**Hand-over after the visit: carton palletizing, contract packer**

The customer packs for others, runs its lines itself and pays for every repair. Two people a shift lift cartons onto pallets, and it can't fill those jobs. It wants a palletizing station: a six-axis collaborative arm on a lift column, with its own cabinet and base, standing between two pallets at the end of a conveyor.

- Payload 20 kg, reach 1,700 mm.
- Pallets 1,200 x 1,000 mm and 145 mm high, long sides along the station, 850 mm apart. Stacks rise to 2,200 mm.
- Cartons are 150 mm high or more, with tops from 300 x 200 to 600 x 400 mm. They stand tight together, so they can only be held from above. Lids gape: a carton must stay on with half of its top usable.
- Eight cartons a minute, two shifts.
- Floor space 850 x 1,350 mm, at most 550 kg. The concrete may be drilled.
- One 230 V, 16 A outlet, and shop air at 6 bar.
- People walk past. The customer's own scanner must be able to slow or stop the arm. A trapped person must be freed even without mains. No arm may be crushed under the lift (ISO 13854: 120 mm).
- The lift must not sink if power or any one part of its drive fails.
- Carton dust everywhere; the arm to IP54.
- Tool face to ISO 9409-1-50-4-M6, as they own other tools.
- Their fitters want to take the arm off within an hour, and to change a single joint themselves.

We expect 300 stations a year. Price matters, but so do repairs: a middle-class product, neither the cheapest nor a premium one.

## Design

### What two full stacks ask of the arm

The pallets' inner edges lie 425 mm from the column's axis. The centre of the farthest 400 x 300 carton is then 1,275 mm out and 400 mm along, a radius of 1,340 mm.

I split the reach into an 840 mm upper arm, a 734 mm forearm and a 126 mm wrist offset, 1,700 mm in all. With the tool down, the gripping face hangs 243 mm under the fourth axis (J4).

For the top layer I want the upper arm to pass over the stack's edge. With the shoulder (J2) at 1,971 mm, its underside is at about 2,350 mm there at the worst corner. From that height the far carton of the bottom layer is out of reach: J4 would be 1,868 mm from the shoulder, and the links give 1,574. The shoulder must come down by at least 413 mm. I take 590 mm, so that the arm isn't stretched straight at the bottom. With 650 mm, the cable gland behind the column would come down to about 70 mm above the roof, too little for a person's arm.

### The main choices

| Choice | Taken | Rejected, and why |
|---|---|---|
| Lift | one stage that sinks into the base | telescope: a second set of guides, with its play and its upkeep |
| Guides | two size 20 profile rails | plastic pads: 0.1 mm of play over 121 mm is 1.4 mm at full reach |
| Screw | ball screw with brakes | self-locking screw: under 50% efficient, and its nut wears |
| J2 gear | strain wave, size 40 | size 32: 459 N m peak against about 700 needed |
| Grip | sixteen suction cups | side clamp: no gap between cartons |

### A slim column under a long arm

The column is 125 mm square and 1,034 mm long. On its lower buffers its foot is 115 mm above the floor. They stand on 60 mm posts, in the well through the base plate that the lift's belt needs.

Stretched forward, the arm bends the column with about 700 N m. The carriages are 121 mm apart in height and two rails share the load: 700 / 0.121 / 2 = 2.9 kN sideways. J1's peak reaction adds 841 / 0.12 / 2 = 3.5 kN. Four M5 screws at about 8.5 kN preload and 0.14 friction grip with only 4.8 kN. So form holds the guides: a dowel of 8 mm in each carriage, and a 30° wedge strip that drives each rail against a milled shoulder. Ground shims under the left carriages take up tolerances.

About 115 kg hangs on the screw (arm 62, column 29, gripper 4, carton 20; estimates), or 1.13 kN. The 750 W motor gives 2.39 N m x 2 x 2π / 0.01 m x 0.9 = 2.7 kN through a 2:1 belt. The load turns the screw with 1.8 N m. A 4 N m brake on the screw itself therefore holds it if the belt breaks.

### Six joints from three sizes

Every joint has a hollow gear, frameless motor, brake, two encoders and drive board in one housing. Three sizes keep the owner's spares few.

| Axis | Need | Gear: mean / peak | Motor x ratio x 0.75 |
|---|---|---|---|
| J1 | about 360 N m, to reach 120°/s in 0.4 s at 1,340 mm radius | 586 / 841 | 696 |
| J2 | about 700 N m at full stretch | 586 / 841 | 696 |
| J3 | about 290 N m | 281 / 459 | 315 |
| J4 | about 35 N m at rest, tool down | 64 / 107 | 56 |
| J5, J6 | J5: about 60 N m for 0.4 s, as J1 swings a 300 mm high carton at 1,340 mm; J6: about 7 N m, turning the carton | 64 / 107 | 56 |

Carton and gripper alone give J2 24 kg x 9.81 x 1.7 m = 400 N m; the links add the rest. The size 40 gear's 175 mm flange already fills a 185 mm barrel, and a bigger one would make every part below it heavier. So the far poses are only for passing through, and whether that is enough stays open (point 4). The controller refuses cycles whose mean torque is too high, and slows J2 to about 29°/s at 1,700 mm.

The upper arm tube is 136 mm across. At its bored end it sees 700 N m / 70,700 mm³ = 10 N/mm² before screw holes, so stiffness sets its size.

### Power through turning joints

The 48 V bus runs through the hollow gears. Up to J3 it is fused at 60 A. A capsule slip ring has 24 circuits of 2 A, too few for that, so J1 and J2 have a spiral of about 0.7 m of cable that takes a full turn each way. J3 has the same loop. Behind J3's 20 A fuse, ten circuits a pole are enough, and J4 to J6 get slip rings. An energy chain of 55 mm radius feeds the column. Air runs outside in a hose that can be changed without opening a joint.

### Half a lid

Eight covered cups of 40 mm at 0.4 bar hold 8 x 1,257 mm² x 0.04 N/mm² = 402 N. If only one side of the lid's middle seam is usable, the middle row leaks too, and the five cups left hold 251 N at most. A 20 kg carton lifted at 5 m/s² needs 296 N. At the end of J1's ramp, 7 m/s² along the swing and 1.34 m x (2.09 / s)² = 5.9 m/s² outward make 9.2 m/s². With friction of 0.5, the carton then needs 20 x (9.81 + 9.2 / 0.5) = 564 N, and for cartons the trade doubles such figures. A 1 mm restrictor in each cup limits the leak of the uncovered ones. The 0.4 bar is an estimate.

### Making 300 a year

| Pieces | Material | Process, and what it asks |
|---|---|---|
| Joint housings, elbow | A356 | sand casting round one core; 4 to 5 mm walls, 2 mm stock on machined faces |
| Link tubes | 6061 | drawn tube, bored and notched |
| Arm's foot, motor casings, encoder carriers, cable tubes | 6061 | turned, then drilled or milled |
| Output flanges; rotor shafts | 7075; C45 | turned, then drilled; the shafts' flats milled |
| Caps | ABS | injection moulding; 1° draft, holes drilled later |
| Column, rail wedges, gripper body | 6063 | extruded; only seats, channels, ends and holes machined |
| Top plate, nut block, head plate | 6061 | milled |
| Mast sides | S235 | laser-cut, carriage seats milled |
| Console, frames, door, panels | DC01 | laser-cut, bent where needed, powder-coated |
| Base | S235 | flame-cut 20 mm plate and sawn tube, welded |

Gears, motors, brakes, bearings, encoders, rails, screw, drives and switchgear are bought.

### Standing still

Stretched sideways, the arm tips the station with 700 N m. Its loaded weight holds with 440 kg x 9.81 x 0.33 m = 1,420 N m. If the controller's ramp fails, a hard stop on J2's brake puts up to 8 N m x 160 = 1,280 N m into it. That is too close, so four M16 floor anchors are required. It is also over the gear's repeated peak of 841 N m, so its limit for single shocks has to be checked.

### Building and repairing

The lift is built aside and bolted to the welded base. Electrics, cabinet and roof follow, then the top plate and the arm, joint by joint. The column's cable ends in a plug outside the arm's foot. To take the arm off, the fitter frees the hose, unscrews that plug and undoes six M10 screws; 62 kg needs a hoist. Gear, motor and brake leave a joint as one unit. The output encoder ring is bonded, so it must be pulled off first and calibrated afterwards.

### Against the brief

| Target | Verdict |
|---|---|
| 20 kg at 1,700 mm | reached within J2's and J3's peaks; missed for continuous work, which ends at about 1,420 mm (estimate) |
| Both pallets, stacks to 2,200 mm | met for reach: at 1,400 mm radius, the farthest 300 x 200 mm carton, the cups reach from about 200 to 2,670 mm, and the lowest carton's top lies at 295 mm; missed for stacks that lean, as the shoulder's cap turns past a full one with only 28 mm to spare |
| Tops from 300 x 200 mm | met: cup field 270 x 124 mm |
| Half a top usable | missed: with one side of the lid's seam usable, five cups hold, too few even for a straight pull; eight are enough for that, though not twice over, but too few when J1's swing pushes the carton sideways at 9.2 m/s²; a carton held at one end or side also tips on the cups |
| Eight a minute, two shifts | to be tested; two 135° swings take 3 of 7.5 s; the gears' life has to be worked out from the cycle, as J2's at 586 N m lasts only (382 / 586)³ = 28% as long as at its nominal torque |
| 850 x 1,350 mm | met: 760 x 1,200 mm |
| 550 kg | met on an estimate of 420 kg |
| 230 V, 16 A; 6 bar | missed with all at full load: 55 A x 48 V for the arm, 750 W for the lift and 240 W at 24 V make 3,630 of 3,680 W before losses, so the controller must hold the arm's current lower while the lift moves; to be tested with arm and lift moving together; the ejector is rated at 6 bar too, so the pressure lost on the way to it is to be tested |
| Outside scanner; release without mains | socket, battery and release button fitted; to be tested |
| 120 mm under the lift | met: 192 mm under the top plate, and about 130 mm under the cable gland behind the column, 121 with the buffers pressed flat |
| Lift holds after a failure | met at rest for power, motor and belt: the screw brake has 2.2 times the static need; missed for the screw, its nut and its bearing, which have no backup; not shown for the screw brake itself, as the motor's must then hold 0.9 N m and its torque is still to be specified; stopping a moving load to be tested |
| Dust, IP54 | filters, wiper, lip seals and O-rings; the link tubes' joints and notches, and the next links' seats on the output flanges, have no seal in the model yet and need one; to be tested |
| ISO tool face | met in its sizes; the pressed-in dowel must be pulled for a tool that brings its own pin |
| Arm off in an hour, joint change | to be tested |
| Middle price | not costed; to be done before release |

Two limits remain. The hose swivel leaves J6 260° with this gripper, enough for a carton's half turn. And the wrist carries 20 kg for long only with the tool down: held level, 24 kg at 0.25 m already asks 59 N m of joints rated at 52. Whether the buyer's other tools must work level is still to be asked.

### Still to be done

The model below has none of these changes yet. All four hold up its release.

1. Spring-applied clamps on the rails must hold the column without the screw, with at least 2 x 1.13 = 2.3 kN. Room for them has to be found: with the column fully up, its rails end 5 mm under the lower carriages, and the roof lies close over the upper ones. How far it drops before they grip in travel is to be tested.
2. A wider field of cups, a deeper vacuum and a gentler swing must together hold twice the load on half a lid, whichever half it is, tipping included. They have to be worked out as one, and cost weight and cycle time.
3. A sensor must stop J1 and the lift before the shoulder's cap meets a carton that leans into the 28 mm. Its place has to be worked out, as the arm reaches across the stack's edge with every carton and must not trip it.
4. The buyer is to be asked whether continuous work out to 1,420 mm is enough, as the farthest carton lies at 1,400 mm. If not, J2 and J3 need bigger gears. The 20 mm between are worth 8 N m on J2, and each kilogram that point 2 adds takes 14, so J2 has to be worked out again with the new gripper.

design.py (build123d, millimetres) builds the pieces and their assembly, and ends with product, the parts list, where each made piece names the folder of its shop programs. Its other words: bodies: what moves as one, the first standing still; joins: how the copies of a body hold; joints: a tree, each at 0 in the pose drawn; after: joints that move first; holds_by: the pair that keeps a setting, or hand, or load; lifts_off: kept on by its weight, or free to be pulled out; stops: copies that meet at the end of a range; couples: gears, screws, belts and cables; cables: drawn only; order: each copy with the way it comes from, and how far; show: about six seconds of the product at work; yearly: how many are made in a year; spec: the ratings, loads, sizes and flows of such a product; drives: what moves each axis; tools: tool points with their payload; unit: two parts of one bought reducer or screw. Part 1 of 6:

FILE: design.py
"""Carton palletizer: a six-axis collaborative arm (20 kg, 1700 mm) on a lift column, with its cabinet and base."""

import math
from types import SimpleNamespace as Sizes

from build123d import *


# ---------------------------------------------------------------- standards
PITCH = {3: 0.5, 4: 0.7, 5: 0.8, 6: 1, 8: 1.25, 10: 1.5, 12: 1.75, 16: 2}
TAP_DRILL = {3: 2.5, 4: 3.3, 5: 4.2, 6: 5, 8: 6.8, 10: 8.5, 12: 10.2, 16: 14}
CLEARANCE = {3: 3.4, 4: 4.5, 5: 5.5, 6: 6.6, 8: 9, 10: 11, 12: 13.5}
HEAD = {3: 5.5, 4: 7, 5: 8.5, 6: 10, 8: 13, 10: 16, 12: 18}  # ISO 4762
KEY = {3: 2.5, 4: 3, 5: 4, 6: 5, 8: 6, 10: 8, 12: 10}
SUNK_HEAD = 2.24  # ISO 10642: head over thread diameter
RUN_OUT = 3  # pitches that a blind hole is drilled past its thread
SLIP = 0.04  # play of a pilot, taken off the shaft
MILLED_SLIP = (0.08, 0.12)  # the same at a casting, up to 100 mm and above
BOND = 0.05  # play of a bonded seat
RETAINED = 0.03  # play of a bearing's seat, in which the ring slides or is set with retaining compound
PIN_PLAY = 0.02  # of the hole that slips over a dowel
PIN_SLOT = 1
GUIDE_PLAY = 0.15  # of a carriage in its milled seat
LEAD_IN = 0.5
EDGE_BREAK, LONG_EDGE = 0.3, 50  # of the cut edges that a hand meets, and the length from which it does
STOCK = 2  # left on a casting's machined faces
G_EIGHTH, G_EIGHTH_PITCH, G_EIGHTH_DRILL = 9.73, 0.907, 8.8  # G1/8
CLINCH = {4: (5.4, 7.9), 5: (6.4, 8.7)}  # self-clinching nuts: hole and body
KEYS = {17: (5, 3, 2.3), 19: (6, 3.5, 2.8)}  # DIN 6885, by shaft: width, depth in the shaft and in the hub
KEY_L = 16
BUTTON_HOLE = 22.3  # IEC 60947-5-1
BEARINGS = {(15, 24, 5): 6802, (20, 32, 7): 6804, (30, 42, 7): 6806, (40, 52, 7): 6808, (20, 42, 12): 6004}

# ---------------------------------------------------------------- the arm's links and pose
UPPER_ARM, FOREARM = 840, 734
BASE_TURN, SHOULDER_LEAN, ELBOW_BEND, WRIST_PITCH, WRIST_ROLL, TOOL_TURN = 25, 16, 76, 2, 90, 25
PAYLOAD = 20

# ---------------------------------------------------------------- joints: z runs along the axis to the output, from the gear's seat
COLLAR, JOINT_GAP, PILOT = 3, 1, 2  # output flange: its collar, the gap behind it, its recess over the gear's output
CASING_END, BOARD_T, CARRIER_T, AIR_GAP, WINDING_GAP = 10, 1.6, 3, 0.6, 1.5
SPRING_ROOM, SPRING_T, SPRING_W, SPRING_BITE, SEAT_LIP = 1.5, 0.4, 2, 0.2, 1.5  # the wave spring behind a sliding bearing ring, and the lip that it stands on
READER_PILOT, TRACK_SCREW = 1.2, (3, 10)  # how far the tube's bearing stands into the reader's bore; the rotor track's set screw
BUSH_WALL, BUSH_FLANGE, BRAKE_LEAD = 0.8, 1.2, 2
CAP_WALL, CAP_SPIGOT, CAP_PLAY, CAP_DRAFT, CAP_LEAD_IN = 2.5, 14, 0.8, 1, (0.7, 1.5)
CAP_CORD, CAP_GROOVE_AT, CAP_GROOVE_W, CAP_GROOVE_DEPTH, CAP_SCREW, CAP_SCREW_AT = 3, 8, 4, 2.1, (3, 8), 5  # from the cap's rim
LIP_SQUEEZE, GEAR_EFFICIENCY, TORQUE_CONSTANT = 0.4, 0.75, 0.13  # the last in N m an ampere: 44 V at 3200 rpm
GEAR_SCREWS, GEAR_PHASE, ROTOR_SCREWS, RING_SCREWS = 12, 15, 6, 8
POST_PHASE, BRAKE_PHASE, LEAD_ANGLE, HEADER_ANGLE = 60, 30, 120, 90
HEAT_T, HEAT_FOOT, HEAT_W, HEAT_SPREAD, HEAT_SCREWS, PUTTY_T = 8, (28, 58), 54, 32, (43, 21), 1.5  # the plate from under the large board's transistors to the housing's wall
HEAT_PAD_T, HEAT_PAD_FITTED, HEAT_WAY = 0.5, 0.4, (8, 4)  # the last: back and aside, to pass the housing's lip
RACK_D, RACK_T, CLIP_T, CLIP_W = 116, 2, 0.8, 10  # the wire rack behind a large board, and its clip
LOOP_R, LOOP_TURNS, LOOP_BEND, LOOP_EXIT = (31, 44), 3, 10.5, 25  # the service loop on it, and the angle at which it leaves the clip
CORE_GRIP_L, CORE_SQUEEZE = 12, 0.3  # the rubber insert that holds the cores in a cable tube's mouth
SLIP_RING, SLIP_RING_ROTOR = (12.4, 39), (9, 8)  # diameter and length of the capsule in a wrist's cable tube, and of what stands out of it

# the bus: 48 V, return and control cable, side by side. Each lane has its place across the ribbon and across a plug
TRUNK = Sizes(name="Trunk", d=3.4, lanes=(-7, -3.5, 0, 3.5, 7), pins=(-11.9, -8.4, -1.75, 1.75, 9), colours=("red", "red", "black", "black", "grey"))
WRIST_BUS = Sizes(name="Wrist", d=2.6, lanes=(-2.7, 0, 2.7), pins=(-4.6, -1, 3.5), colours=("red", "black", "grey"))


def joint_size(**given):
    """A joint's sizes, with the levels that follow from them."""
    j = Sizes(**given)
    j.front = j.output_z - PILOT - JOINT_GAP  # the housing's front face
    j.stop = j.output_z - PILOT + COLLAR  # where the next link's neck stops
    j.seat = -j.casing_flange  # the housing's seat for the casing
    j.ring_back = j.seat - j.ring
    j.recess, j.bay = j.gear_d + 1, j.barrel - 2 * j.wall
    j.seal_d, j.spigot, j.lip_bore = j.recess + 2, j.barrel - 2 * CAP_WALL - CAP_PLAY, j.bay - 8
    j.groove_d, j.groove_z = round(j.spigot - 2 * CAP_GROOVE_DEPTH), j.back - CAP_GROOVE_AT - CAP_GROOVE_W
    j.magnet_z = j.input_z - 3
    j.stack_z = j.magnet_z - 2
    j.stack_back = j.stack_z - j.stack
    j.end_in = j.stack_back - j.winding - WINDING_GAP  # the casing's end wall
    j.end_out = j.end_in - CASING_END
    j.brake_back = j.end_out - j.brake_h
    j.shaft_step = j.brake_back - 1
    j.shaft_end = j.shaft_step - j.hub_h
    j.track_z = j.shaft_end - 4  # the two encoder tracks lie in one plane
    j.reader_z = j.end_out - j.post_a
    j.carrier_z = j.reader_z - BOARD_T
    j.support_z = j.carrier_z + READER_PILOT - j.support[2]
    j.board_z = j.carrier_z - CARRIER_T - j.post_b
    j.motor_peak = j.peak / j.ratio / GEAR_EFFICIENCY  # the drive allows no more than the gear bears
    j.flats = j.bearing[0] - j.flat
    j.brake_lead_r = j.lead_r - (j.lead + BRAKE_LEAD) / 2 - 0.1
    j.bush_r, j.bush = j.lead_r - BRAKE_LEAD / 2, j.lead + BRAKE_LEAD + 2  # one grommet takes both leads
    return j


# a board's sockets are (x, y, angle); turn is where its x points in the joint, and neck_angle where the neck's cores pass its rim
LARGE_BOARD = Sizes(name="Large", d=120, hole=32, post_r=52, post_hole=4.3, notch=10, notch_r=33, header_r=30, turn=240, neck_angle=-25,
                    axis_socket=(-33, -32, 295), neck_socket=(-3.5, -41, 175), motor_socket=(22, 0, 0), brake_socket=(-41, 24, 0), wrist_socket=(-4, 44, 175),
                    bus_plug=(28, 10, 16), motor_plug=(10, 31, 16), brake_plug=(6, 5, 7), rating="3.5 mm contacts at 10.16 pitch, 60 A", pin_hole=3.7, bus_pins=(-10.16, 0), phase_pitch=10.16)
SMALL_BOARD = Sizes(name="Small", d=76, hole=14, post_r=31.5, post_hole=3.2, notch=6, notch_r=23, header_r=20, turn=0, neck_angle=0,
                    axis_socket=(-13, 28, 0), neck_socket=(15, -13, 0), motor_socket=(-28, 13, 0), brake_socket=(3, -31, 0), wrist_socket=None,
                    bus_plug=(14, 6, 8), motor_plug=(6, 13, 8), brake_plug=(6, 5, 7), rating="20 A", pin_hole=1.5, bus_pins=(-4.6, -1), phase_pitch=4.4)

# A gear's three torques: nominal (for its full life at 2000 rpm), the highest mean of a work cycle, and the repeated peak. A joint is rated at no more than that mean and than its motor gives for good.
# Load limits. At full stretch, 20 kg under the gripper put about 700 N m on J2 and 290 on J3: over their mean, under their peak. The controller refuses a cycle whose mean passes the rating,
# so that the far poses are for passing through, and it holds each axis to the speed that its spare torque stops in 0.4 s: (peak - weight) x 0.4 s / inertia.
# With 20 kg, J2 has about 29 deg/s at 1700 mm and 75 at 1400, and its full speed within 1200.
LARGE = joint_size(  # J1 and J2
    name="Large", barrel=185, wall=5, neck_z=-70, back=-197, neck=180, socket=166, socket_depth=24, rim_bore=140, ring_screw=(8, 20), ring_at=12, cap_screws=4,
    gear=40, ratio=160, nominal=382, mean=586, peak=841, rated=586, speed=120, gear_grams=(5236, 1540, 660),
    gear_d=175, gear_flange=14, gear_circle=158, gear_screw=(6, 30), gear_body=140, gear_depth=40,
    output_z=30, output_d=118, output_circle=88, output_screws=12, output_screw=(6, 16), web=8,
    input_z=-48, input_d=64, input_circle=55, input_screw=(4, 10), input_thread=6, hollow=46, hollow_shaft=55,
    casing_flange=5, casing_d=146, casing_back_d=125, ring=16, seal_h=5, pin=(6, 14), ring_pin=(3, 8),
    stator=115, stack=35, stator_bore=87, rotor_bore=72, rim=2.8, winding=6.5, slots=24, poles=28,
    motor=5.8, motor_grams=(930, 280, 494), lead_r=51, lead_hole=8, lead=7,
    bearing=(40, 52, 7), shaft_bore=33, flat=2, tube=(30, 27), tube_flats=28.8, support=(30, 42, 7), hub_h=6, track_d=(48, 66),
    brake="8 N m, 24 V 14 W", brake_d=94, brake_h=26, brake_circle=82, brake_screw=(4, 35), brake_grams=(780, 90),
    post=4, post_a=38, post_b=10, rack_post=45, board_screw=8, board=LARGE_BOARD, bus=TRUNK)
MEDIUM = joint_size(  # J3
    name="Medium", barrel=157, wall=5, neck_z=-60, back=-150, neck=152, socket=140, socket_depth=20, rim_bore=120, ring_screw=(6, 16), ring_at=10, cap_screws=4,
    gear=32, ratio=120, nominal=178, mean=281, peak=459, rated=281, speed=150, gear_grams=(3060, 900, 380),
    gear_d=147, gear_flange=11, gear_circle=132, gear_screw=(5, 25), gear_body=115, gear_depth=32.5,
    output_z=25, output_d=97, output_circle=72, output_screws=12, output_screw=(5, 14), web=7,
    input_z=-39.5, input_d=54, input_circle=45, input_screw=(4, 10), input_thread=6, hollow=36, hollow_shaft=44,
    casing_flange=4, casing_d=122, casing_back_d=114, ring=14, seal_h=5, pin=(5, 12), ring_pin=(3, 8),
    stator=100, stack=23, stator_bore=75, rotor_bore=62, rim=2.5, winding=6, slots=24, poles=28,
    motor=3.5, motor_grams=(413, 200, 234), lead_r=44.5, lead_hole=7, lead=6,
    bearing=(30, 42, 7), shaft_bore=24, flat=2, tube=(20, 17), tube_flats=18.8, support=(20, 32, 7), hub_h=6, track_d=(48, 66),
    brake="4 N m, 24 V 10 W", brake_d=82, brake_h=22, brake_circle=74, brake_screw=(4, 30), brake_grams=(520, 60),
    post=4, post_a=34, post_b=10, rack_post=38, board_screw=8, board=LARGE_BOARD, bus=WRIST_BUS)
SMALL = joint_size(  # J4, J5 and J6
    name="Small", barrel=104, wall=4, neck_z=-38, back=-93, neck=100, socket=90, socket_depth=16, rim_bore=76, ring_screw=(4, 12), ring_at=9, cap_screws=3,
    gear=20, ratio=100, nominal=52, mean=64, peak=107, rated=52, speed=180, gear_grams=(938, 276, 120),
    gear_d=95, gear_flange=8, gear_circle=84, gear_screw=(3, 16), gear_body=74, gear_depth=25.5,
    output_z=19, output_d=62, output_circle=46, output_screws=8, output_screw=(4, 12), web=6,
    input_z=-31.5, input_d=34, input_circle=27.5, input_screw=(3, 8), input_thread=5, hollow=21, hollow_shaft=26,
    casing_flange=3, casing_d=78, casing_back_d=76, ring=8, seal_h=4, pin=(3, 10), ring_pin=(2, 6),
    stator=70, stack=10, stator_bore=51, rotor_bore=40, rim=2, winding=5, slots=18, poles=20,
    motor=0.75, motor_grams=(89, 103, 72), lead_r=30.5, lead_hole=5, lead=4,
    bearing=(20, 32, 7), shaft_bore=16.5, flat=1.5, tube=(15, 12.5), tube_flats=14.1, support=(15, 24, 5), hub_h=4, track_d=(30, 42),
    brake="1.2 N m, 24 V 6 W", brake_d=56, brake_h=16, brake_circle=48, brake_screw=(3, 22), brake_grams=(170, 20),
    post=3, post_a=26, post_b=6, rack_post=None, board_screw=6, board=SMALL_BOARD, bus=WRIST_BUS)

# necks: reach is from the barrel's axis to the face that the next piece stops on
UPPER_TUBE = Sizes(d=136, wall=6, seat=125, spigot=30, spigot_bore=105, screws=12, screw=(6, 16))
FORE_TUBE = Sizes(d=100, wall=4, seat=93, spigot=24, spigot_bore=76, screws=8, screw=(5, 12))
TUBE_PIN, TUBE_PIN_AT = (4, 10), 4  # a dowel in each spigot, on the arm's far side, clocks the tube by a notch
BASE_NECK = Sizes(reach=120, root=LARGE.neck, blend=6, socket=LARGE, tube=None)
SHOULDER_NECK = Sizes(reach=130, root=166, blend=10, socket=None, tube=UPPER_TUBE, pin_angle=180)
ELBOW_NECK = Sizes(reach=90, root=146, blend=6, socket=None, tube=UPPER_TUBE, pin_angle=180)
FOREARM_NECK = Sizes(reach=106, root=122, blend=10, socket=None, tube=FORE_TUBE, pin_angle=180)
WRIST_1_NECK = Sizes(reach=64, root=SMALL.neck, blend=3, socket=None, tube=FORE_TUBE, pin_angle=0)
WRIST_NECK = Sizes(reach=68, root=SMALL.neck, blend=3, socket=SMALL, tube=None)
ELBOW_OFFSET = 88  # the forearm's axis, from the elbow's socket face
UPPER_TUBE_L = UPPER_ARM - SHOULDER_NECK.reach - ELBOW_NECK.reach
FORE_TUBE_L = FOREARM - FOREARM_NECK.reach - WRIST_1_NECK.reach

# caps: depth, edge radius, and the width and fall of the bevel round the flat face
LARGE_CAP = Sizes(depth=42, edge=7, bevel=17, fall=7)
MEDIUM_CAP = Sizes(depth=38, edge=7, bevel=13, fall=6)
SMALL_CAP = Sizes(depth=42, edge=8, bevel=12, fall=4)
FLAT_CAP = Sizes(depth=36, edge=9, bevel=13, fall=5)
HOLDER_BOSS, HOLDER_BOSS_H, HOLDER_CONE, INSERT_M, INSERT_L, KNURL = 16, 8, 44, 5, 9.5, 0.08  # on the last cap, for the hose holder
ELBOW_HOLDER_ANGLE, HOLDER_STUD = 240, 6

FOOT_D, FOOT_H, FOOT_RIM, FOOT_WAIST, FOOT_BORE, FOOT_FLARE = 248, 90, 10, 50, 160, 30
FOOT_CIRCLE, FOOT_BOLTS, FOOT_HOLE, FOOT_POCKET, FOOT_PAD = 210, 6, 10.5, 20, 14
DOWEL, DOWEL_L, DOWEL_SPAN, DOWEL_OFF, DOWEL_DEPTH, DOWEL_SLOT = 8, 16, 190, 10, 9, 13
SOCKET_ANGLE, SOCKET_X, SOCKET_Z, SOCKET_SEAT, SOCKET_HOLE = 120, 89, 38, (48, 11), 32  # the arm's connector, on a flat at the foot's back
SOCKET_FLANGE, SOCKET_SCREWS, SOCKET_RING, SOCKET_L, PLUG_H, CONDUIT = (40, 40, 4), 32, 36, 22, 60, 16  # M40 flange socket, its plug, and the NW 12 conduit from there to the column

# tool flange: ISO 9409-1-50-4-M6
FLANGE_H, FLANGE_SPIGOT, FLANGE_SPIGOT_H, FLANGE_RECESS, FLANGE_RECESS_H = 46, 63, 6.5, 31.5, 6.2
FLANGE_CIRCLE, FLANGE_SCREWS, FLANGE_THREAD, FLANGE_PIN = 50, 4, 9, 6
FLANGE_BODY, FLANGE_ROOM, FLANGE_FLOOR, LIGHT_Z, LIGHT_H, LIGHT_HOLE = 94, 82, 32, 15, 7, 4
TOOL_BOARD_D, TOOL_POST_R, TOOL_POST_H, TOOL_LEAD_X, TOOL_SOCKET_Z, TOOL_SOCKET_M = 78, 33, 6, 22, 27.5, 8

# ---------------------------------------------------------------- gripper: z up from the tool flange's face, y along it
ADAPTER_H, ADAPTER_POST, ADAPTER_D, ADAPTER_T, ADAPTER_SEAT, ADAPTER_SCREW_Y = 40, 70, 130, 8, 9, 42
GRIP_W, GRIP_H, GRIP_L, GRIP_R, GRIP_FLOOR, GRIP_ROOF, GRIP_SIDE = 130, 66, 250, 16, 8, 5, 9
GRIP_RIB_X, GRIP_RIB_W, GRIP_RIB_H, GRIP_THREAD, GRIP_PORT_X, GRIP_PORT_Z = 40, 14, 15, 10, 54, 22
GRIP_GROOVES = ((6, 8, 5), (-14, 3, 2))  # in each side: height over the middle, width, depth
COVER_T, COVER_OVER, COVER_R, COVER_THREAD, GASKET_T, GASKET_FITTED = 14, 2, 19, 13, 1, 0.8
CUP_D, CUP_H, CUP_HEX, CUP_ROW, CUP_PITCH = 40, 28, 5, 42, 46
CUP_BORE, CUP_ORIFICE = 4, 1  # the orifice holds an uncovered cup's leak to 8 l/min
EJECTOR, EJECTOR_Y, EJECTOR_PORT, EJECTOR_SEAL, EJECTOR_GROOVE = (96, 34, 26), -87, 10, (14, 2), (19.2, 1.5)
BRACKET_Y, BRACKET_POST, BRACKET_T, SWIVEL_AT, SWIVEL_CIRCLE, SWIVEL_BORE = -116, 40, 4, (0, -180), 76, 30
SWIVEL_D, SWIVEL_COLLAR, SWIVEL_H = 96, 66, 76
HOSE, AIR_TUBE = 36, 8
HOSE_SLACK = (("base", (-194, -50, 1131), (-0.15, 0.15, 1)), ("base", (-209, 30, 1287), (0, 0.75, 0.65)), ("base", (-155, 190, 1368), (0.7, 0.5, 0.45)),  # body, place and heading
              ("column", (18, 190, 1505), (0.65, -0.05, 0.75)), ("column", (110, 166, 1660), (0.5, -0.3, 0.8)))
HOLDER_D, HOLDER_W, HOLDER_PLAY, STRAP_W, STRAP_T = 62, 36, 2, 20, 3
BUCKLE, BUCKLE_AT, HOSE_SAG = (7, 18, 28), 46, 22  # a strap's buckle, and its way round the tube from the holder; the hose between the upper arm's holders
UPPER_STRAPS, UPPER_HOSE, FORE_STRAPS, FORE_HOSE = (236, 696), 155, (172, 604), 120
ELBOW_HOSE, ELBOW_HOLDER_TURN, WRIST_HOSE, WRIST_HOLDER_TURN = 62, -35, 34, 145
GUARD_BALL, GUARD_AT, GUARD_WAY = 76, (192, 45, 1824), (0.2, -0.6, 0.75)

# ---------------------------------------------------------------- base: the column stands on the z axis
BASE_W, BASE_FRONT, BASE_BACK, BASE_UNDER, BASE_T = 760, -790, 410, 65, 20
BEAM, BEAM_WALL, LONG_WALL, BEAM_R, BEAM_X, MIDDLE_BEAM_Y = 80, 4, 6, 8, 250, -350
REAR_BEAM_Y = 262  # it shuts the cabinet under the back panel
WELL, WELL_Y, WELL_RIM, WELL_T, HATCH_T, HATCH_SCREWS_Y = (140, 350), -105, 25, 20, 8, (-250, -56, 56)  # the lift's belt and the lower buffers' posts reach into it
WELL_FLOOR = BASE_UNDER - WELL_T
FEET_X, FEET_D, FEET_M, FOOT_NUT = 330, 70, 16, (24, 14.8)
ANCHOR_X, ANCHOR_Y, ANCHOR_HOLE = 335, (-650, 270), 18  # for four M16 floor anchors, which are set on site and draw the feet down
BEARER_X, BEARER_W, BEARER_T, BEARER_FRONT = 166, 80, 15, -730
FLOOR_Z = BASE_UNDER + BASE_T
DECK_Z = FLOOR_Z + BEAM
FEET_Y = (BASE_FRONT + BEAM / 2, BASE_BACK - BEAM / 2)
BEARER_L = MIDDLE_BEAM_Y + BEAM / 2 - BEARER_FRONT
PALLET_SENSOR_Y, SENSOR_M, SENSOR_L, SENSOR_NUT, SENSOR_WAY = 140, 12, 50, (17, 4), 16

# ---------------------------------------------------------------- lift
STROKE, RISE = 590, 125  # the working stroke, and how far it rises above the pose
OVERTRAVEL, TRIP = 21, 1  # from each end of that to the buffers, and to the limit switch, on which the drive stops in 0.2 s and 11 mm
LIFT_RANGE = RISE - STROKE - OVERTRAVEL, RISE + OVERTRAVEL  # fully down, 131 mm stay between the conduit's gland and the roof (ISO 13854 asks 120 for an arm)
PLATE_Z, PLATE_W, PLATE_T, PLATE_R = 1655, 260, 20, 12
COLUMN_PIN, COLUMN_PIN_X, CONDUIT_AT, CONDUIT_M = (6, 12), 20, (-18, PLATE_Z - 66), 25  # the plate's dowels, and the gland of the arm's conduit in the column's back
COLUMN, COLUMN_FOOT, COLUMN_R, COLUMN_ROOM, COLUMN_PORT = 125, 601, 8, (69, 101), (48.5, 44)
GROOVE_W, GROOVE_DEPTH, FLUTES, FLUTE_W, FLUTE_DEPTH = 48, 12.5, (36, 48), 3, 1.5
COLUMN_L = PLATE_Z - PLATE_T - COLUMN_FOOT
RAIL_L, RAIL_W, RAIL_H, RAIL_PITCH, RAIL_HOLES, RAIL_SINK = 1020, 20, 17.5, 60, 17, 8.5  # size 20 profile rail
RAIL_CAP = (9.5, 2.5)
CARRIAGE, CARRIAGE_H, CARRIAGE_HOLES, CARRIAGE_Z = (77.5, 44), 30, (36, 32), (791, 912)
RAIL_SEAT, CARRIAGE_SEAT, CARRIAGE_SEAT_Z = 3, 2, 732  # milled channels
WEDGE_W, WEDGE_T, WEDGE_R, WEDGE_ANGLE, WEDGE_GAP, WEDGE_SCREW_AT = 12, 5, 0.4, 30, 0.5, 5.5  # a strip, sunk flush behind each rail, drives it against its seat's front shoulder
CARRIAGE_PIN, CARRIAGE_PIN_DEPTH = (8, 16), 7  # each carriage is held sideways by a dowel, tight in it and in the mast's side
SHIM, SHIM_SHEET = (43.5, 50, 1.5), 2  # under each left carriage; ground to the gap that is measured there, 1 to 2
RAIL_X = COLUMN / 2 - GROOVE_DEPTH - RAIL_SEAT
MAST_X = RAIL_X + CARRIAGE_H - CARRIAGE_SEAT
MAST_T, MAST_TOP, MAST_TOE, MAST_FRONT, MAST_BACK, MAST_BACK_T = 12, 950, -295, -160, 220, 20
MAST_KNEE, MAST_WINDOW, MAST_NOTCH, MAST_BACK_Z = (200, 600), (-40, 140, 260, 680), (-185, -70, 100), (200, 380, 560, 740, 920)
ANGLE, ANGLE_T, ANGLE_Y, ANGLE_GAUGE, ANGLE_END = 80, 8, (-40, 50, 140), 48, 30
SCREW_Y, SCREW_D, SCREW_LEAD, SCREW_Z, SCREW_L, JOURNAL, JOURNAL_L, DRIVE_END, DRIVE_END_L = -110, 25, 10, 150, 765, 20, 67, 17, 25
NUT_Z, NUT_D, NUT_L, NUT_FLANGE, NUT_CIRCLE, NUT_ANGLES = 714, 40, 48, (62, 48, 12), 51, (0, 45, 135, 180, 225, 315)
NUT_BLOCK, NUT_BLOCK_SCREWS, NUT_THREAD = (84, 78.5, 42), (28, (19, 34)), 10
DRIVE_Z, DRIVE_T, DRIVE_Y, DRIVE_SCREWS_Y = 115, 12, (MAST_FRONT, -68), (-148, -114, -80)
HEAD_Z, HEAD_T, HEAD_SCREWS_Y, TOP_BEARING = 912, 15, (-140, -85), (20, 42, 12)
SCREW_BRAKE = Sizes(brake="4 N m, 48 V 10 W", end_out=0, brake_back=-22, brake_h=22, brake_d=82, brake_circle=74, brake_screw=(4, 30), bearing=TOP_BEARING, flats=17)  # the column turns the screw with 1.8 N m
SCREW_TOP = HEAD_Z + HEAD_T + 16
SUPPORT_W, SUPPORT_H, SUPPORT_PILOT, SUPPORT_PILOT_L, SUPPORT_HOLES, SUPPORT_SINK, LOCK_NUT_H = 68, 22, 57, 30, 49.5, 10, 13  # FK20
MOTOR_W, MOTOR_L, MOTOR_PILOT, MOTOR_HOLES, MOTOR_SHAFT, MOTOR_SHAFT_L = 80, 175, 70, 63.6, 19, 40  # 80 mm servo flange
BELT_PITCH, BELT_W, BELT_TEETH, BELT_SPAN, PULLEY_TEETH, PULLEY_L, PULLEY_HUB = 5, 15, 90, 133.63, (48, 24), 28, 8  # HTD 5M
MOTOR_Y, MOTOR_Z, MOTOR_PLATE_L, MOTOR_PLATE_SCREWS = SCREW_Y - BELT_SPAN, 90, 92, 32
MOTOR_SHIFT, MOTOR_WASHER = 5, (6.4, 17, 3)  # the motor's plate slides between the mast's sides to tension the belt, and is clamped from outside
KEY_Z = SCREW_Z - JOURNAL_L - KEY_L / 2 - 1
BUFFER_D, BUFFER_H, TOP_BUFFER, LOW_BUFFER = 20, 10, (30, -128), 56
BUFFER_POST = 17, 60  # across flats and height, under each lower buffer
LIMIT_Y, LIMIT_Z, LIMIT_GAP = -105, (NUT_Z + RISE - STROKE - TRIP, NUT_Z + NUT_BLOCK[2] + RISE + TRIP), 2
CHAIN_H, CHAIN_W, CHAIN_R, CHAIN_END, CHAIN_SCREWS, CHAIN_EAR = 18, 26, 55, (34, 30), 48, 4  # energy chain; its end's width and length, screws and ears
CHAIN_ON_COLUMN, CHAIN_ON_MAST, CHAIN_LOOP_Z, CABLE_ENTRY, CABLE_WAY = 105, 520, 430, 180, 28  # the first and the entry from the column's foot
CHAIN_Y = (COLUMN / 2 + MAST_BACK - MAST_BACK_T) / 2
CHAIN_LIFT = CHAIN_Y - CHAIN_R - COLUMN / 2

# ---------------------------------------------------------------- cabinet
CAB_W, CAB_FRONT, CAB_BACK, CAB_KNEE, CAB_TOP, CAB_SLOPE = 520, -720, 228, 795, 955, 20
HOOP, HOOP_WALL, HOOP_R, SKIN_T, FRAME_T, PANEL_T, WELD_GAP = 30, 3, 45, 2, 3, 1.5, 0.2
CAB_CREST = CAB_FRONT + (CAB_TOP - CAB_KNEE) / math.tan(math.radians(CAB_SLOPE))
HOOP_X = CAB_W / 2 - HOOP / 2
SKIN_X = round(HOOP_X - math.sqrt((HOOP / 2) ** 2 - (HOOP / 2 - SKIN_T) ** 2) - WELD_GAP, 1)
FRAME_INSET = round(HOOP / 2 + math.sqrt((HOOP / 2) ** 2 - (HOOP / 2 - FRAME_T) ** 2) + WELD_GAP, 1)
FRAME_FLANGE, FRAME_WINDOW, FRAME_BOLTS_Y, FRAME_BOLT_X = 38, (-595, 178, 225, 95), (-620, -340, -60, 170), 238
PANEL_INSET, PANEL_FRONT, PANEL_LIFT = 42, -698, 4
PANEL_SCREWS = ((-618, 640), (-618, 270), (-520, 200), (130, 200), (200, 300), (200, 800), (25, 886))
VENT_AT, VENT, VENT_GRID = (-425, 390), (75, 5), (90, 20, 2, 10)
DOOR_W, DOOR_Z, DOOR_H, DOOR_DEPTH, DOOR_LAP = 452, 198, 519, 12, 18
HINGE_D, HINGE_L, HINGE_OFF, HINGE_Z = 10, 50, 6, (245, 670)
HANDLE_X, HANDLE_Z, HANDLE, LOCK_DROP, LOCK_HOLE, LOCK_PLAY = 186, 460, (28, 115, 8), 40, 19, 0.8
TONGUE_Z, TONGUE_RAMP = -DOOR_DEPTH - SKIN_T - LOCK_PLAY, (12, 4.5)  # the ramp, which draws the door onto its seal
BUTTON_U, BUTTON_PITCH, LAMP_AT, BEACON_AT = 100, 80, (-156, 312), (205, -243)  # u runs up the slope
TABLET, TABLET_U, TABLET_PLAY, FINGER_W, FINGER_H, TRAY_DEPTH, TRAY_WAY = (260, 160, 20), 248, 2, 364, 70, 18, 16
TRAY_LAMP_WAY, TABLET_CABLE = 32, 6
ROOF_FRONT, ROOF_WINDOW, ROOF_SCREWS, ROOF_PLAY = -212, (410, -190, 205), (220, (-200, 10, 216)), 3
GLAND_AT, GLAND_M = (-161, -60), 50
WIPER, WIPER_T, WIPER_BITE, DOOR_SEAL, DOOR_SEAL_INSET = 160, 3, 0.3, (10, 14), 5  # felt under the roof, and foam in the door
VENT_FILTER, FAN_FILTER, FILTER_RIM, FILTER_MAT, FILTER_GRILLE = (200, 220), (140, 140), 8, 8, 2
BACK_SCREWS, FAN_AT, FAN, FAN_T, FAN_HOLES = (243, (220, 550, 880)), (-160, 760), 120, 38, 105
SWITCH_AT, INLET_AT, INLET_M, AIR_AT, VALVE_AT = (160, 800), (160, 300), 25, (-160, 420), (-160, 560)
SWITCH_BODY = (48, 56, 62)
RELEASE_AT, SELECTOR_AT = (145, 690), (195, 690)  # brake release: its button, and the switch that picks the joint
LINE_SOCKETS = {"Carton socket": "A-coded, 4 poles", "Conveyor socket": "A-coded, 12 poles", "Stop socket": "B-coded, 5 poles", "Guard socket": "A-coded, 8 poles", "Network socket": "D-coded, 4 poles"}
LINE_AT, LINE_PITCH, LINE_M, LINE_L = (-105, 240), -25, 16, 12  # M12 sockets, IEC 61076-2-101
GEAR_PLATE_Y, GEAR_PLATE_W, GEAR_PLATE_H, GEAR_PLATE_FOOT, GEAR_PLATE_RIB, GEAR_PLATE_WAY = -335, 420, 600, 45, 25, (350, 36, 743)
HAT_RAIL_Z, HAT_RAIL_L = 650, 380  # EN 60715, 35 x 7.5
STRIP_BLOCKS, STRIP_PITCH = 32, 3.5
MODULES = {"Breaker": (-165, (36, 85, 70)), "Contactor": (-115, (45, 80, 85)), "Safety relay": (-10, (45, 100, 110)),
           "Control supply": (45, (40, 100, 110)), "Terminal block": (126, (STRIP_BLOCKS * STRIP_PITCH, 90, 64))}  # x, and width, height, depth
EARTH_BAR_AT, EARTH_BAR, EARTH_WAYS, EARTH_PITCH, EARTH_BAR_SCREWS = (150, 578), (76, 10, 14), 10, 7.5, 90
UNITS = {"Arm supply": ((-105, 385), (178, 278, 64)), "Lift drive": ((50, 450), (60, 170, 150)), "Brake chopper": ((150, 450), (60, 170, 40)), "Battery": ((55, 268), (90, 110, 110))}
CONTROLLER, CONTROLLER_Y, EAR = (300, 220, 130), -570, 8
EARTH_AT, BACK_EARTH_AT, WASHER_T, STUD_FLANGE = (150, 260), (200, 240), 0.6, 0.8
DOOR_EARTH_AT, CONSOLE_EARTH_AT, SIDE_EARTH_AT, ROOF_EARTH_AT = (-170, 300), (-150, 728), (60, 330), (185, 120)

UP, DOWN = (Align.CENTER, Align.CENTER, Align.MIN), (Align.CENTER, Align.CENTER, Align.MAX)


# ================================================================ sketches and features that many pieces use
def R(radius):
    """A corner that is rounded."""
    return "round", radius


def C(size=LEAD_IN):
    """A corner that is chamfered."""
    return "chamfer", size


def pilot(bore):
    """The spigot that slips into a bore, where one of them is milled."""
    return bore - MILLED_SLIP[bore > 100]


def polar(radius, angle):
    return radius * math.cos(math.radians(angle)), radius * math.sin(math.radians(angle))


def circle_of(diameter, count, phase=0):
    return [polar(diameter / 2, phase + 360 * k / count) for k in range(count)]


def corners(x, y, at=(0, 0)):
    return [(at[0] + a * x, at[1] + b * y) for a, b in ((1, 1), (-1, 1), (-1, -1), (1, -1))]


def eased(before, corner, after, how):
    """The points that take a corner's place: itself, a chamfer's ends, or an arc's ends and middle."""
    if how is None:
        return [corner]
    u, v = (before - corner).normalized(), (after - corner).normalized()
    if how[0] == "chamfer":
        return [corner + u * how[1], corner + v * how[1]]
    half = math.radians(u.get_angle(v)) / 2
    middle = corner + (u + v).normalized() * (how[1] / math.sin(half) - how[1])
    return [corner + u * (how[1] / math.tan(half)), middle, corner + v * (how[1] / math.tan(half))]


def outline(points, plane=Plane.XY):
    """The face within corners (x, y), (x, y, R(..)) or (x, y, C(..))."""
    spots, edges = [Vector(p[0], p[1]) for p in points], []
    runs = [eased(spots[k - 1], spots[k], spots[(k + 1) % len(spots)], p[2] if len(p) > 2 else None) for k, p in enumerate(points)]
    for run, following in zip(runs, runs[1:] + runs[:1]):
        if len(run) > 1:
            edges.append(Edge.make_three_point_arc(*run) if len(run) == 3 else Edge.make_line(*run))
        if (run[-1] - following[0]).length > 1e-6:
            edges.append(Edge.make_line(run[-1], following[0]))
    return plane * Face(Wire(edges))


def section(points):
    """The half section of a round piece, from corners (diameter, z)."""
    return outline([(p[0] / 2, *p[1:]) for p in points], Plane.XZ)


def band(inner, outer, low, high, edge=None):
    return section([(inner, low, edge), (outer, low, edge), (outer, high, edge), (inner, high, edge)])


def beside(path, distance):
    """The path that runs at a distance to the left of another, round the same centres."""
    spots, out = [Vector(p[0], p[1]) for p in path], []
    ways = [(b - a).normalized() for a, b in zip(spots, spots[1:])]
    for spot, p, a, b in zip(spots, path, ways[:1] + ways, ways + ways[-1:]):
        moved = spot + Vector(-a.Y - b.Y, a.X + b.X) * (distance / (1 + a.dot(b)))
        out.append((moved.X, moved.Y, R(p[2][1] - math.copysign(1, a.cross(b).Z) * distance)) if len(p) > 2 else (moved.X, moved.Y))
    return out


def strip(path, thickness, plane=Plane.XY):
    """The section of a bent sheet whose metal lies to the left of the path."""
    return outline(list(path) + beside(path, thickness)[::-1], plane)


def radially(diameter, z, count, phase=None):
    """Places round a cylinder, each with its z pointing outward."""
    phase = 180 / count if phase is None else phase
    return [Rot(0, 0, phase + 360 * k / count) * Pos(diameter / 2, 0, z) * Rot(0, 90, 0) for k in range(count)]


def on(spots, z=0, under=False):
    """Places on a level face, looking up or down."""
    return [Pos(x, y, z) * Rot(180 * under, 0, 0) for x, y in spots]


def drill(places, diameter, depth):
    with Locations(*places):
        Cylinder(diameter / 2, depth, align=DOWN, mode=Mode.SUBTRACT)


def tap(places, size, depth, blind=True):
    drill(places, size, depth)
    if blind:
        drill(places, TAP_DRILL[size], depth + RUN_OUT * PITCH[size])


def countersink(places, size, depth):
    drill(places, CLEARANCE[size], depth)
    with Locations(*places):
        with Locations((0, 0, 1)):
            Cone(1, SUNK_HEAD * size / 2 + 1, SUNK_HEAD * size / 2, align=DOWN, mode=Mode.SUBTRACT)


def block(size, at=(0, 0, 0), radius=0, mode=Mode.ADD):
    """A box that stands on its place, with round upright edges if it has a radius."""
    extrude(outline([(*p, R(radius) if radius else None) for p in corners(size[0] / 2, size[1] / 2, at)], Plane.XY.offset(at[2])), amount=size[2], dir=(0, 0, 1), mode=mode)


def hexagon(across_flats, z, height, mode=Mode.ADD):
    extrude(outline(circle_of(across_flats / math.cos(math.pi / 6), 6), Plane.XY.offset(z)), amount=height, dir=(0, 0, 1), mode=mode)


def ring(inner, outer, low, high, edge=None):
    with BuildPart() as part:
        revolve(band(inner, outer, low, high, edge), axis=Axis.Z)
    return part.part


def deburred(blank, thickness):
    """A piece of sheet or plate with its long cut edges broken on both sides; round holes stay sharp, for their clinch nuts and threads."""
    with BuildPart() as piece:
        add(blank)
        cut_faces = piece.faces().filter_by(lambda face: 2 * face.area < thickness * sum(edge.length for edge in face.edges()))
        rims = [edge for face in cut_faces for edge in face.edges()]
        chamfer([edge for edge in rims if edge.length > LONG_EDGE and not edge.is_closed and rims.count(edge) == 1], EDGE_BREAK)
    return piece.part


# ================================================================ standard parts
def make_cap_screw(size, length):
    with BuildPart() as screw:
        revolve(section([(0, -length), (size, -length, C(0.1 * size)), (size, 0), (HEAD[size], 0), (HEAD[size], size, C(0.08 * size)), (0, size)]), axis=Axis.Z)
        hexagon(KEY[size], 0.45 * size, size, Mode.SUBTRACT)
    return screw.part


def make_sunk_screw(size, length):
    with BuildPart() as screw:
        revolve(section([(0, -length), (size, -length, C(0.1 * size)), (size, (1 - SUNK_HEAD) * size / 2), (SUNK_HEAD * size, 0), (0, 0)]), axis=Axis.Z)
        hexagon({3: 2, 4: 2.5, 5: 3, 6: 4, 8: 5}[size], -0.45 * size, size, Mode.SUBTRACT)
    return screw.part


def make_button_screw(size, length):
    with BuildPart() as screw:
        revolve(section([(0, -length), (size, -length, C(0.1 * size)), (size, 0), (1.9 * size, 0), (1.9 * size, 0.08 * size), (1.5 * size, 0.38 * size, R(0.6 * size)),
                         (0.8 * size, 0.55 * size), (0, 0.55 * size)]), axis=Axis.Z)
        hexagon({4: 2.5, 5: 3, 6: 4}[size], 0.15 * size, size, Mode.SUBTRACT)
    return screw.part


def make_hex_screw(size, length):
    with BuildPart() as screw:
        revolve(section([(0, -length), (size, -length, C(0.1 * size)), (size, 0), (0, 0)]), axis=Axis.Z)
        hexagon(HEAD[size], 0, 2 * size / 3)
    return screw.part


def make_set_screw(size, length):
    with BuildPart() as screw:
        revolve(section([(0, -length), (size, -length, C(0.15 * size)), (size, 0), (0, 0)]), axis=Axis.Z)
        hexagon(size / 2, -0.4 * size, size, Mode.SUBTRACT)
    return screw.part


def make_nut(size, across_flats, height):
    with BuildPart() as nut:
        hexagon(across_flats, 0, height)
        Hole(size / 2)
    return nut.part


def make_wave_spring(seat):
    """Three waves, for a bearing of that outer diameter. It is 3 high when free, and presses with about 50 N."""
    rise, outer = (SPRING_ROOM + SPRING_BITE - SPRING_T) / 2, seat / 2 - 0.2
    rims = [Edge.make_spline([Vector(*polar(radius, a), rise * (1 + math.cos(math.radians(3 * a)))) for a in range(0, 360, 15)], periodic=True) for radius in (outer - SPRING_W, outer)]
    with BuildPart() as spring:
        extrude(Face.make_surface_from_curves(*rims), amount=SPRING_T, dir=(0, 0, 1))
    return spring.part


def make_washer(bore, outer, thickness):
    return ring(bore, outer, 0, thickness)


def make_clinch_nut(size):
    hole, body = CLINCH[size]
    with BuildPart() as nut:
        revolve(section([(size, -0.9), (hole, -0.9), (hole, 0), (body, 0), (body, 2, C(0.3)), (size, 2)]), axis=Axis.Z)
    return nut.part


def make_grommet(hole, bore, panel, flange):
    """The panel lies under z = 0."""
    outer = hole + 2 * flange
    with BuildPart() as grommet:
        revolve(section([(bore, flange), (outer, flange, R(flange / 2)), (outer, 0), (hole, 0), (hole, -panel), (outer, -panel), (outer, -panel - flange, R(flange / 2)), (bore, -panel - flange)]), axis=Axis.Z)
    return grommet.part


def key_outline(shaft, z=0):
    """On the floor of the shaft's keyway, which looks toward x."""
    width, depth, _ = KEYS[shaft]
    with BuildSketch(Plane.YZ.offset(shaft / 2 - depth)) as key, Locations((0, z)):
        SlotOverall(KEY_L, width, rotation=90)
    return key.sketch


def key_top(shaft):
    return shaft / 2 - KEYS[shaft][1] + KEYS[shaft][0]


def make_key(shaft):
    with BuildPart() as key:
        extrude(key_outline(shaft), amount=KEYS[shaft][0])
    return key.part


def make_dowel(diameter, length):
    with BuildPart() as pin:
        revolve(section([(0, 0), (diameter, 0, C(0.1 * diameter)), (diameter, length, C(0.1 * diameter)), (0, length)]), axis=Axis.Z)
    return pin.part


def socket_depth(size, length):
    return min(length - 1, 2.5 * size)


def make_standoff(size, length, stud):
    with BuildPart() as post:
        hexagon(HEAD[size], 0, length)
        Cylinder(size / 2, stud, align=DOWN)
        drill(on([(0, 0)], length), size, socket_depth(size, length))
    return post.part


def ball_track(bore, outer, width, play=0):
    """The room that a deep-groove bearing's balls sweep."""
    return Solid.make_torus((bore + outer) / 4, 0.14 * (outer - bore) + play, Plane.XY.offset(width / 2))


def make_inner_ring(bore, outer, width):
    with BuildPart() as race:
        revolve(band(bore, bore + 0.32 * (outer - bore), 0, width, C(0.2)), axis=Axis.Z)
        add(ball_track(bore, outer, width, RETAINED), mode=Mode.SUBTRACT)
    return race.part


def make_outer_ring(bore, outer, width):
    """With the seals, and the balls, which run in the inner ring's groove."""
    land = outer - 0.32 * (outer - bore)
    with BuildPart() as race:
        revolve(section([(outer, 0, C(0.3)), (outer, width, C(0.3)), (land, width), (land, width - 0.3), (bore + 0.32 * (outer - bore) + 0.2, width - 0.3),
                         (bore + 0.32 * (outer - bore) + 0.2, 0.3), (land, 0.3), (land, 0)]), axis=Axis.Z)
        add(ball_track(bore, outer, width))
    return race.part


def make_o_ring(bore, cord):
    with BuildPart() as seal:
        Torus((bore + cord) / 2, cord / 2)
    return seal.part


# ================================================================ inside a joint: bought units
def gear_holes(j):
    return circle_of(j.gear_circle, GEAR_SCREWS, GEAR_PHASE)


def output_holes(j):
    return circle_of(j.output_circle, j.output_screws)


def input_holes(j):
    return circle_of(j.input_circle, ROTOR_SCREWS)


def post_holes(j):
    return circle_of(2 * j.board.post_r, 3, POST_PHASE)


def brake_holes(j):
    return circle_of(j.brake_circle, 3, BRAKE_PHASE)


def gear_pin(j):
    """One dowel in the casing's flange clocks both the gear and the housing."""
    return [(j.gear_circle / 2, 0)]


def gear_pin_out(j):
    """How far it stands out on each side."""
    return (j.pin[1] - j.casing_flange) / 2


def output_pin(j):
    """Pressed through the output flange's web, for the gear's output."""
    return [polar(j.output_circle / 2, 180 / j.output_screws)]


def ring_pin(j):
    """In the output flange's collar, for the socket's face."""
    return [((j.neck + j.socket) / 4, 0)]


def ring_pin_depth(j):
    return j.ring_pin[1] - COLLAR + 1


def flatted(diameter, across, z, length):
    """Cuts a bore with two flats."""
    with BuildSketch(Plane.XY.offset(z)) as bore:
        Circle(diameter / 2)
        Rectangle(diameter, across, mode=Mode.INTERSECT)
    extrude(bore.sketch, amount=length, mode=Mode.SUBTRACT)


def cut_flats(diameter, across, z, length):
    for side in (1, -1):
        block((diameter, 4, length), (0, side * (across / 2 + 2), z), mode=Mode.SUBTRACT)


def pin_slot(j, at, z, depth):
    """The gear is ordered with it. It lies radially, so that its dowel only clocks what the pilot centres."""
    with BuildSketch(Plane.XY.offset(z)) as slot, Locations(*at):
        SlotCenterToCenter(PIN_SLOT, j.pin[0] + PIN_PLAY, rotation=math.degrees(math.atan2(at[0][1], at[0][0])))
    extrude(slot.sketch, amount=depth, mode=Mode.SUBTRACT)

def make_gear_case(j):
    """Circular spline and outer race of the crossed roller bearing."""
    with BuildPart() as case:
        revolve(section([(j.hollow_shaft + 0.9, -j.gear_depth), (j.gear_body - SLIP, -j.gear_depth, C(0.8)), (j.gear_body - SLIP, 0), (j.gear_d, 0), (j.gear_d, j.gear_flange),
                         (j.gear_body, j.gear_flange), (j.gear_body, j.front, C(0.8)), (j.output_d + 0.9, j.front), (j.output_d + 0.9, 2), (j.hollow_shaft + 0.9, 2)]), axis=Axis.Z)
        drill(on(gear_holes(j), j.gear_flange), CLEARANCE[j.gear_screw[0]], j.gear_flange)
        pin_slot(j, gear_pin(j), 0, gear_pin_out(j) + 1)
    return case.part


def output_thread(j):
    return j.output_screw[1] - j.web + 1


def make_gear_output(j):
    """Flexspline and inner race."""
    with BuildPart() as disc:
        revolve(band(j.hollow_shaft + 0.9, j.output_d - SLIP, 2.3, j.output_z, C()), axis=Axis.Z)
        drill(on(output_holes(j), j.output_z), j.output_screw[0], output_thread(j))
        pin_slot(j, output_pin(j), j.output_z, j.web - j.pin[1] - 1)
    return disc.part


def make_wave_generator(j):
    with BuildPart() as shaft:
        revolve(section([(j.hollow, j.input_z), (j.input_d - SLIP, j.input_z, C(0.3)), (j.input_d - SLIP, -j.gear_depth - 0.4), (j.hollow_shaft, -j.gear_depth - 0.4),
                         (j.hollow_shaft, j.output_z - 1, C()), (j.hollow, j.output_z - 1)]), axis=Axis.Z)
        drill(on(input_holes(j), j.input_z, under=True), j.input_screw[0], j.input_thread)
    return shaft.part


def make_stator(j):
    with BuildPart() as stack:
        revolve(band(j.stator_bore, j.stator, j.stack_back, j.stack_z), axis=Axis.Z)
        with Locations((0, 0, j.stack_back)), PolarLocations(j.stator_bore / 2, j.slots):
            Box(2.4, 1.2, j.stack, align=UP, mode=Mode.SUBTRACT)
    return stack.part


def make_winding(j):
    """The end turns on one face of the stator."""
    with BuildPart() as turns:
        revolve(section([(j.stator_bore + 2.6, 0), (j.stator - 2 * j.rim, 0), (j.stator - 2 * j.rim, j.winding, C(1.5)), (j.stator_bore + 2.6, j.winding, C(1.5))]), axis=Axis.Z)
        with Locations((0, 0, j.winding / 4)), PolarLocations(j.stator / 2, j.slots, start_angle=180 / j.slots):
            Box(j.stator - j.stator_bore, 1.2, j.winding, align=UP, mode=Mode.SUBTRACT)
    return turns.part


def make_rotor(j):
    with BuildPart() as magnets:
        revolve(band(j.rotor_bore, j.stator_bore - 2 * AIR_GAP, j.stack_back - 2, j.magnet_z), axis=Axis.Z)
        with Locations((0, 0, j.stack_back - 2)), PolarLocations(j.stator_bore / 2 - AIR_GAP, j.poles):
            Box(4, 0.5, j.stack + 4, align=UP, mode=Mode.SUBTRACT)
    return magnets.part


def brake_disc(j):
    return j.brake_circle - j.brake_screw[0] - 5


def make_brake(j):
    """Counter plate, armature and coil body."""
    bore = j.bearing[0] + 9
    with BuildPart() as body:
        revolve(section([(bore, j.end_out), (j.brake_d, j.end_out), (j.brake_d, j.brake_back, C(0.8)), (bore, j.brake_back), (bore, j.end_out - 5),
                         (brake_disc(j) + 1, j.end_out - 5), (brake_disc(j) + 1, j.end_out - 2), (bore, j.end_out - 2)]), axis=Axis.Z)
        revolve(band(j.brake_d - 2, j.brake_d + 1, j.end_out - 8, j.end_out - 7.5), axis=Axis.Z, mode=Mode.SUBTRACT)
        drill(on(brake_holes(j), j.end_out), CLEARANCE[j.brake_screw[0]], j.brake_h)
    return body.part


def make_brake_disc(j):
    """Its hub slides on the shaft's two flats."""
    with BuildPart() as disc:
        revolve(section([(0, j.end_out - 2.1), (brake_disc(j), j.end_out - 2.1), (brake_disc(j), j.end_out - 4.9), (j.bearing[0] + 7, j.end_out - 4.9),
                         (j.bearing[0] + 7, j.end_out - 13), (0, j.end_out - 13)]), axis=Axis.Z)
        flatted(j.bearing[0], j.flats + 0.1, j.brake_back, j.brake_h)
    return disc.part


def track_screw(j, diameter):
    return radially(diameter, j.shaft_step - j.hub_h / 2, 1, 0)


def make_rotor_track(j):
    """A set screw holds it against the shaft's step."""
    with BuildPart() as track:
        revolve(section([(j.flats - 0.2, j.shaft_step), (j.track_d[1], j.shaft_step), (j.track_d[1], j.track_z), (j.track_d[0] + 2, j.track_z), (j.track_d[0] + 2, j.shaft_end),
                         (j.flats - 0.2, j.shaft_end)]), axis=Axis.Z)
        drill(track_screw(j, j.track_d[1] + 1), TRACK_SCREW[0], (j.track_d[1] - j.flats) / 2 + 2)
    return track.part


def make_output_track(j):
    """It is bonded to the tube, against the shoulders of the two flats that clock it. Its run-out is then calibrated against the rotor's track."""
    front, back, hub = j.shaft_end - 1, j.support_z + j.support[2], j.tube[0] + 2.5
    with BuildPart() as track:
        revolve(section([(0, front), (j.track_d[0], front), (j.track_d[0], j.track_z), (hub, j.track_z), (hub, back), (0, back)]), axis=Axis.Z)
        flatted(j.tube[0], j.tube_flats + RETAINED, back, front - back)
    return track.part


def make_reader(j):
    """Two sensor chips look at the tracks; the tube's bearing centres it, and a header reaches the drive board."""
    with BuildPart() as reader:
        with BuildSketch(Plane.XY.offset(j.carrier_z)):
            Circle(j.track_d[1] / 2 + 2)
            with PolarLocations(j.board.post_r / 2, 3, start_angle=POST_PHASE):
                SlotCenterToCenter(j.board.post_r, 2.4 * j.post)
            with Locations(*post_holes(j)):
                Circle(CLEARANCE[j.post] / 2, mode=Mode.SUBTRACT)
            Circle((j.support[1] + BOND) / 2, mode=Mode.SUBTRACT)
        extrude(amount=BOARD_T)
        for radius in (j.track_d[0] / 2 - 1.5, 1 - j.track_d[1] / 2):
            block((3, 4, 0.6), (radius, 0, j.reader_z))
        block((3, 3, j.carrier_z - j.board_z), (*polar(j.board.header_r, HEADER_ANGLE), j.board_z))
    return reader.part


def make_lip_seal(j):
    lip, low, tip, shell = j.gear_circle + 2, j.front - j.seal_h, j.front + JOINT_GAP + LIP_SQUEEZE, j.seal_d + 0.3
    with BuildPart() as seal:
        revolve(section([(shell, low, C(0.3)), (shell, j.front), (j.seal_d - 4, j.front), (j.seal_d - 4, low + 2), (lip + 2, tip), (lip, tip), (j.seal_d - 6, low)]), axis=Axis.Z)
    return seal.part


def make_bush(hole, length):
    """It keeps a cable off a hole's edge; its flange stands on z = 0."""
    bore, shank = hole - 2 * BUSH_WALL, hole - BOND
    with BuildPart() as bush:
        revolve(section([(bore, BUSH_FLANGE, R(0.8)), (hole + 1.5, BUSH_FLANGE), (hole + 1.5, 0), (shank, 0), (shank, -length, C(0.3)), (bore, -length)]), axis=Axis.Z)
    return bush.part


def make_core_grip(j):
    """Slit, so that it goes round the cores; the tube squeezes it onto them. Its flange stands on z = 0."""
    shank = j.tube[1] + CORE_SQUEEZE
    with BuildPart() as grip:
        revolve(section([(0, BUSH_FLANGE), (j.tube[1] + 1.5, BUSH_FLANGE), (j.tube[1] + 1.5, 0), (shank, 0), (shank, -CORE_GRIP_L, C(1)), (0, -CORE_GRIP_L)]), axis=Axis.Z)
        drill(on([(lane, 0) for lane in j.bus.lanes], BUSH_FLANGE), j.bus.d, CORE_GRIP_L + BUSH_FLANGE)
    return grip.part


def ribbon_width(bus):
    return bus.lanes[-1] - bus.lanes[0] + bus.d


def make_loop_clip(bus):
    """A P-clip round the ribbon, which stands on edge. The rack's screw, on the z axis, draws its two ears together."""
    x, inside = LOOP_R[1] - LARGE_BOARD.post_r, (ribbon_width(bus), bus.d)
    with BuildPart() as clip:
        with BuildSketch(Plane.XZ):
            with Locations((x, inside[0] / 2 + CLIP_T)):
                SlotOverall(inside[0] + 2 * CLIP_T, inside[1] + 2 * CLIP_T, rotation=90)
            with Locations((x, 0)):
                Rectangle(CLIP_W / 2 - x, 2 * CLIP_T, align=(Align.MIN, Align.MIN))
            with Locations((x, inside[0] / 2 + CLIP_T)):
                SlotOverall(*inside, rotation=90, mode=Mode.SUBTRACT)
        extrude(amount=CLIP_W / 2, both=True)
        drill(on([(0, 0)], 2 * CLIP_T), CLEARANCE[4], 2 * CLIP_T)
    return clip.part


def make_slip_ring():
    """The capsule with its brushes; its flange stands on z = 0."""
    diameter, length = SLIP_RING
    with BuildPart() as capsule:
        revolve(section([(0, BUSH_FLANGE), (diameter + 1.5, BUSH_FLANGE), (diameter + 1.5, 0), (diameter, 0), (diameter, -length, C()), (0, -length)]), axis=Axis.Z)
        drill(on([(0, 0)], BUSH_FLANGE), SLIP_RING_ROTOR[0] + 0.1, length / 2 + BUSH_FLANGE + 0.1)
    return capsule.part


def make_slip_ring_rotor():
    diameter, length = SLIP_RING_ROTOR
    with BuildPart() as rotor:
        revolve(section([(0, length), (diameter, length, C()), (diameter, -SLIP_RING[1] / 2), (0, -SLIP_RING[1] / 2)]), axis=Axis.Z)
    return rotor.part


def heat_screws():
    return [(HEAT_SCREWS[0], side * HEAT_SCREWS[1]) for side in (1, -1)]


def make_heat_pad():
    with BuildPart() as pad:
        block((HEAT_FOOT[1] - HEAT_FOOT[0], HEAT_W, HEAT_PAD_T), (sum(HEAT_FOOT) / 2, 0, 0), 2)
        drill(on(heat_screws(), HEAT_PAD_T), CLEARANCE[3], HEAT_PAD_T)
    return pad.part


def make_heat_putty(j):
    """It fills the gap to the housing's cast wall, whatever its scatter."""
    with BuildPart() as putty:
        revolve(Rot(0, 0, 3 - HEAT_SPREAD) * band(j.bay - 2 * PUTTY_T, j.bay, 0, HEAT_T), axis=Axis.Z, revolution_arc=2 * HEAT_SPREAD - 6)
    return putty.part


def make_plug(size):
    """A keyed socket with its latching plug."""
    with BuildPart() as plug:  # two parts, whose contacts are pushed in after the cable is threaded; drawn as one
        extrude(outline([(*p, C(1.5) if k < 2 else None) for k, p in enumerate(corners(size[0] / 2, size[1] / 2))]), amount=size[2])
        block((size[0] + 0.6, size[1] + 0.6, size[2] / 4), (0, 0, size[2] * 0.6), 1)
    return plug.part


# ================================================================ inside a joint: made pieces
def casing_section(j):
    """The gear locates the rotor, so the rear bearing slides in its seat against a wave spring."""
    shoulder, step, lip = j.stator - 2 * j.rim + 1, -j.gear_depth - 1.5, j.end_out + SEAT_LIP
    return section([(j.gear_body, 0, C()), (j.gear_d, 0, C(0.3)), (j.gear_d, j.seat, C(0.3)), (pilot(j.casing_d), j.seat), (pilot(j.casing_d), step - 4, C()), (j.casing_back_d, step - 4),
                    (j.casing_back_d, j.end_out, C()), (j.bearing[1] - 4, j.end_out), (j.bearing[1] - 4, lip), (j.bearing[1] + RETAINED, lip),
                    (j.bearing[1] + RETAINED, j.end_in, C()), (shoulder, j.end_in), (shoulder, j.stack_back), (j.stator + BOND, j.stack_back), (j.stator + BOND, step, C()), (j.gear_body, step)])


def posts_blind(j):
    """Whether the standoffs' holes lie in the casing's side wall."""
    return j.board.post_r + j.post / 2 > j.stator / 2 - j.rim + 0.5


def motor_casing(j):
    with BuildPart() as casing:
        revolve(casing_section(j), axis=Axis.Z)
        drill(on(gear_holes(j)), CLEARANCE[j.gear_screw[0]], j.casing_flange)
        drill(on(gear_pin(j)), j.pin[0], j.casing_flange)
        tap(on(brake_holes(j), j.end_out, under=True), j.brake_screw[0], CASING_END, blind=False)
        tap(on(post_holes(j), j.end_out, under=True), j.post, CASING_END, blind=posts_blind(j))
        drill(on([polar(j.lead_r, LEAD_ANGLE)], j.end_out, under=True), j.lead_hole, CASING_END)
    return casing.part


def rotor_screw_z(j):
    return j.input_z - (j.input_screw[1] - j.input_thread + 1)
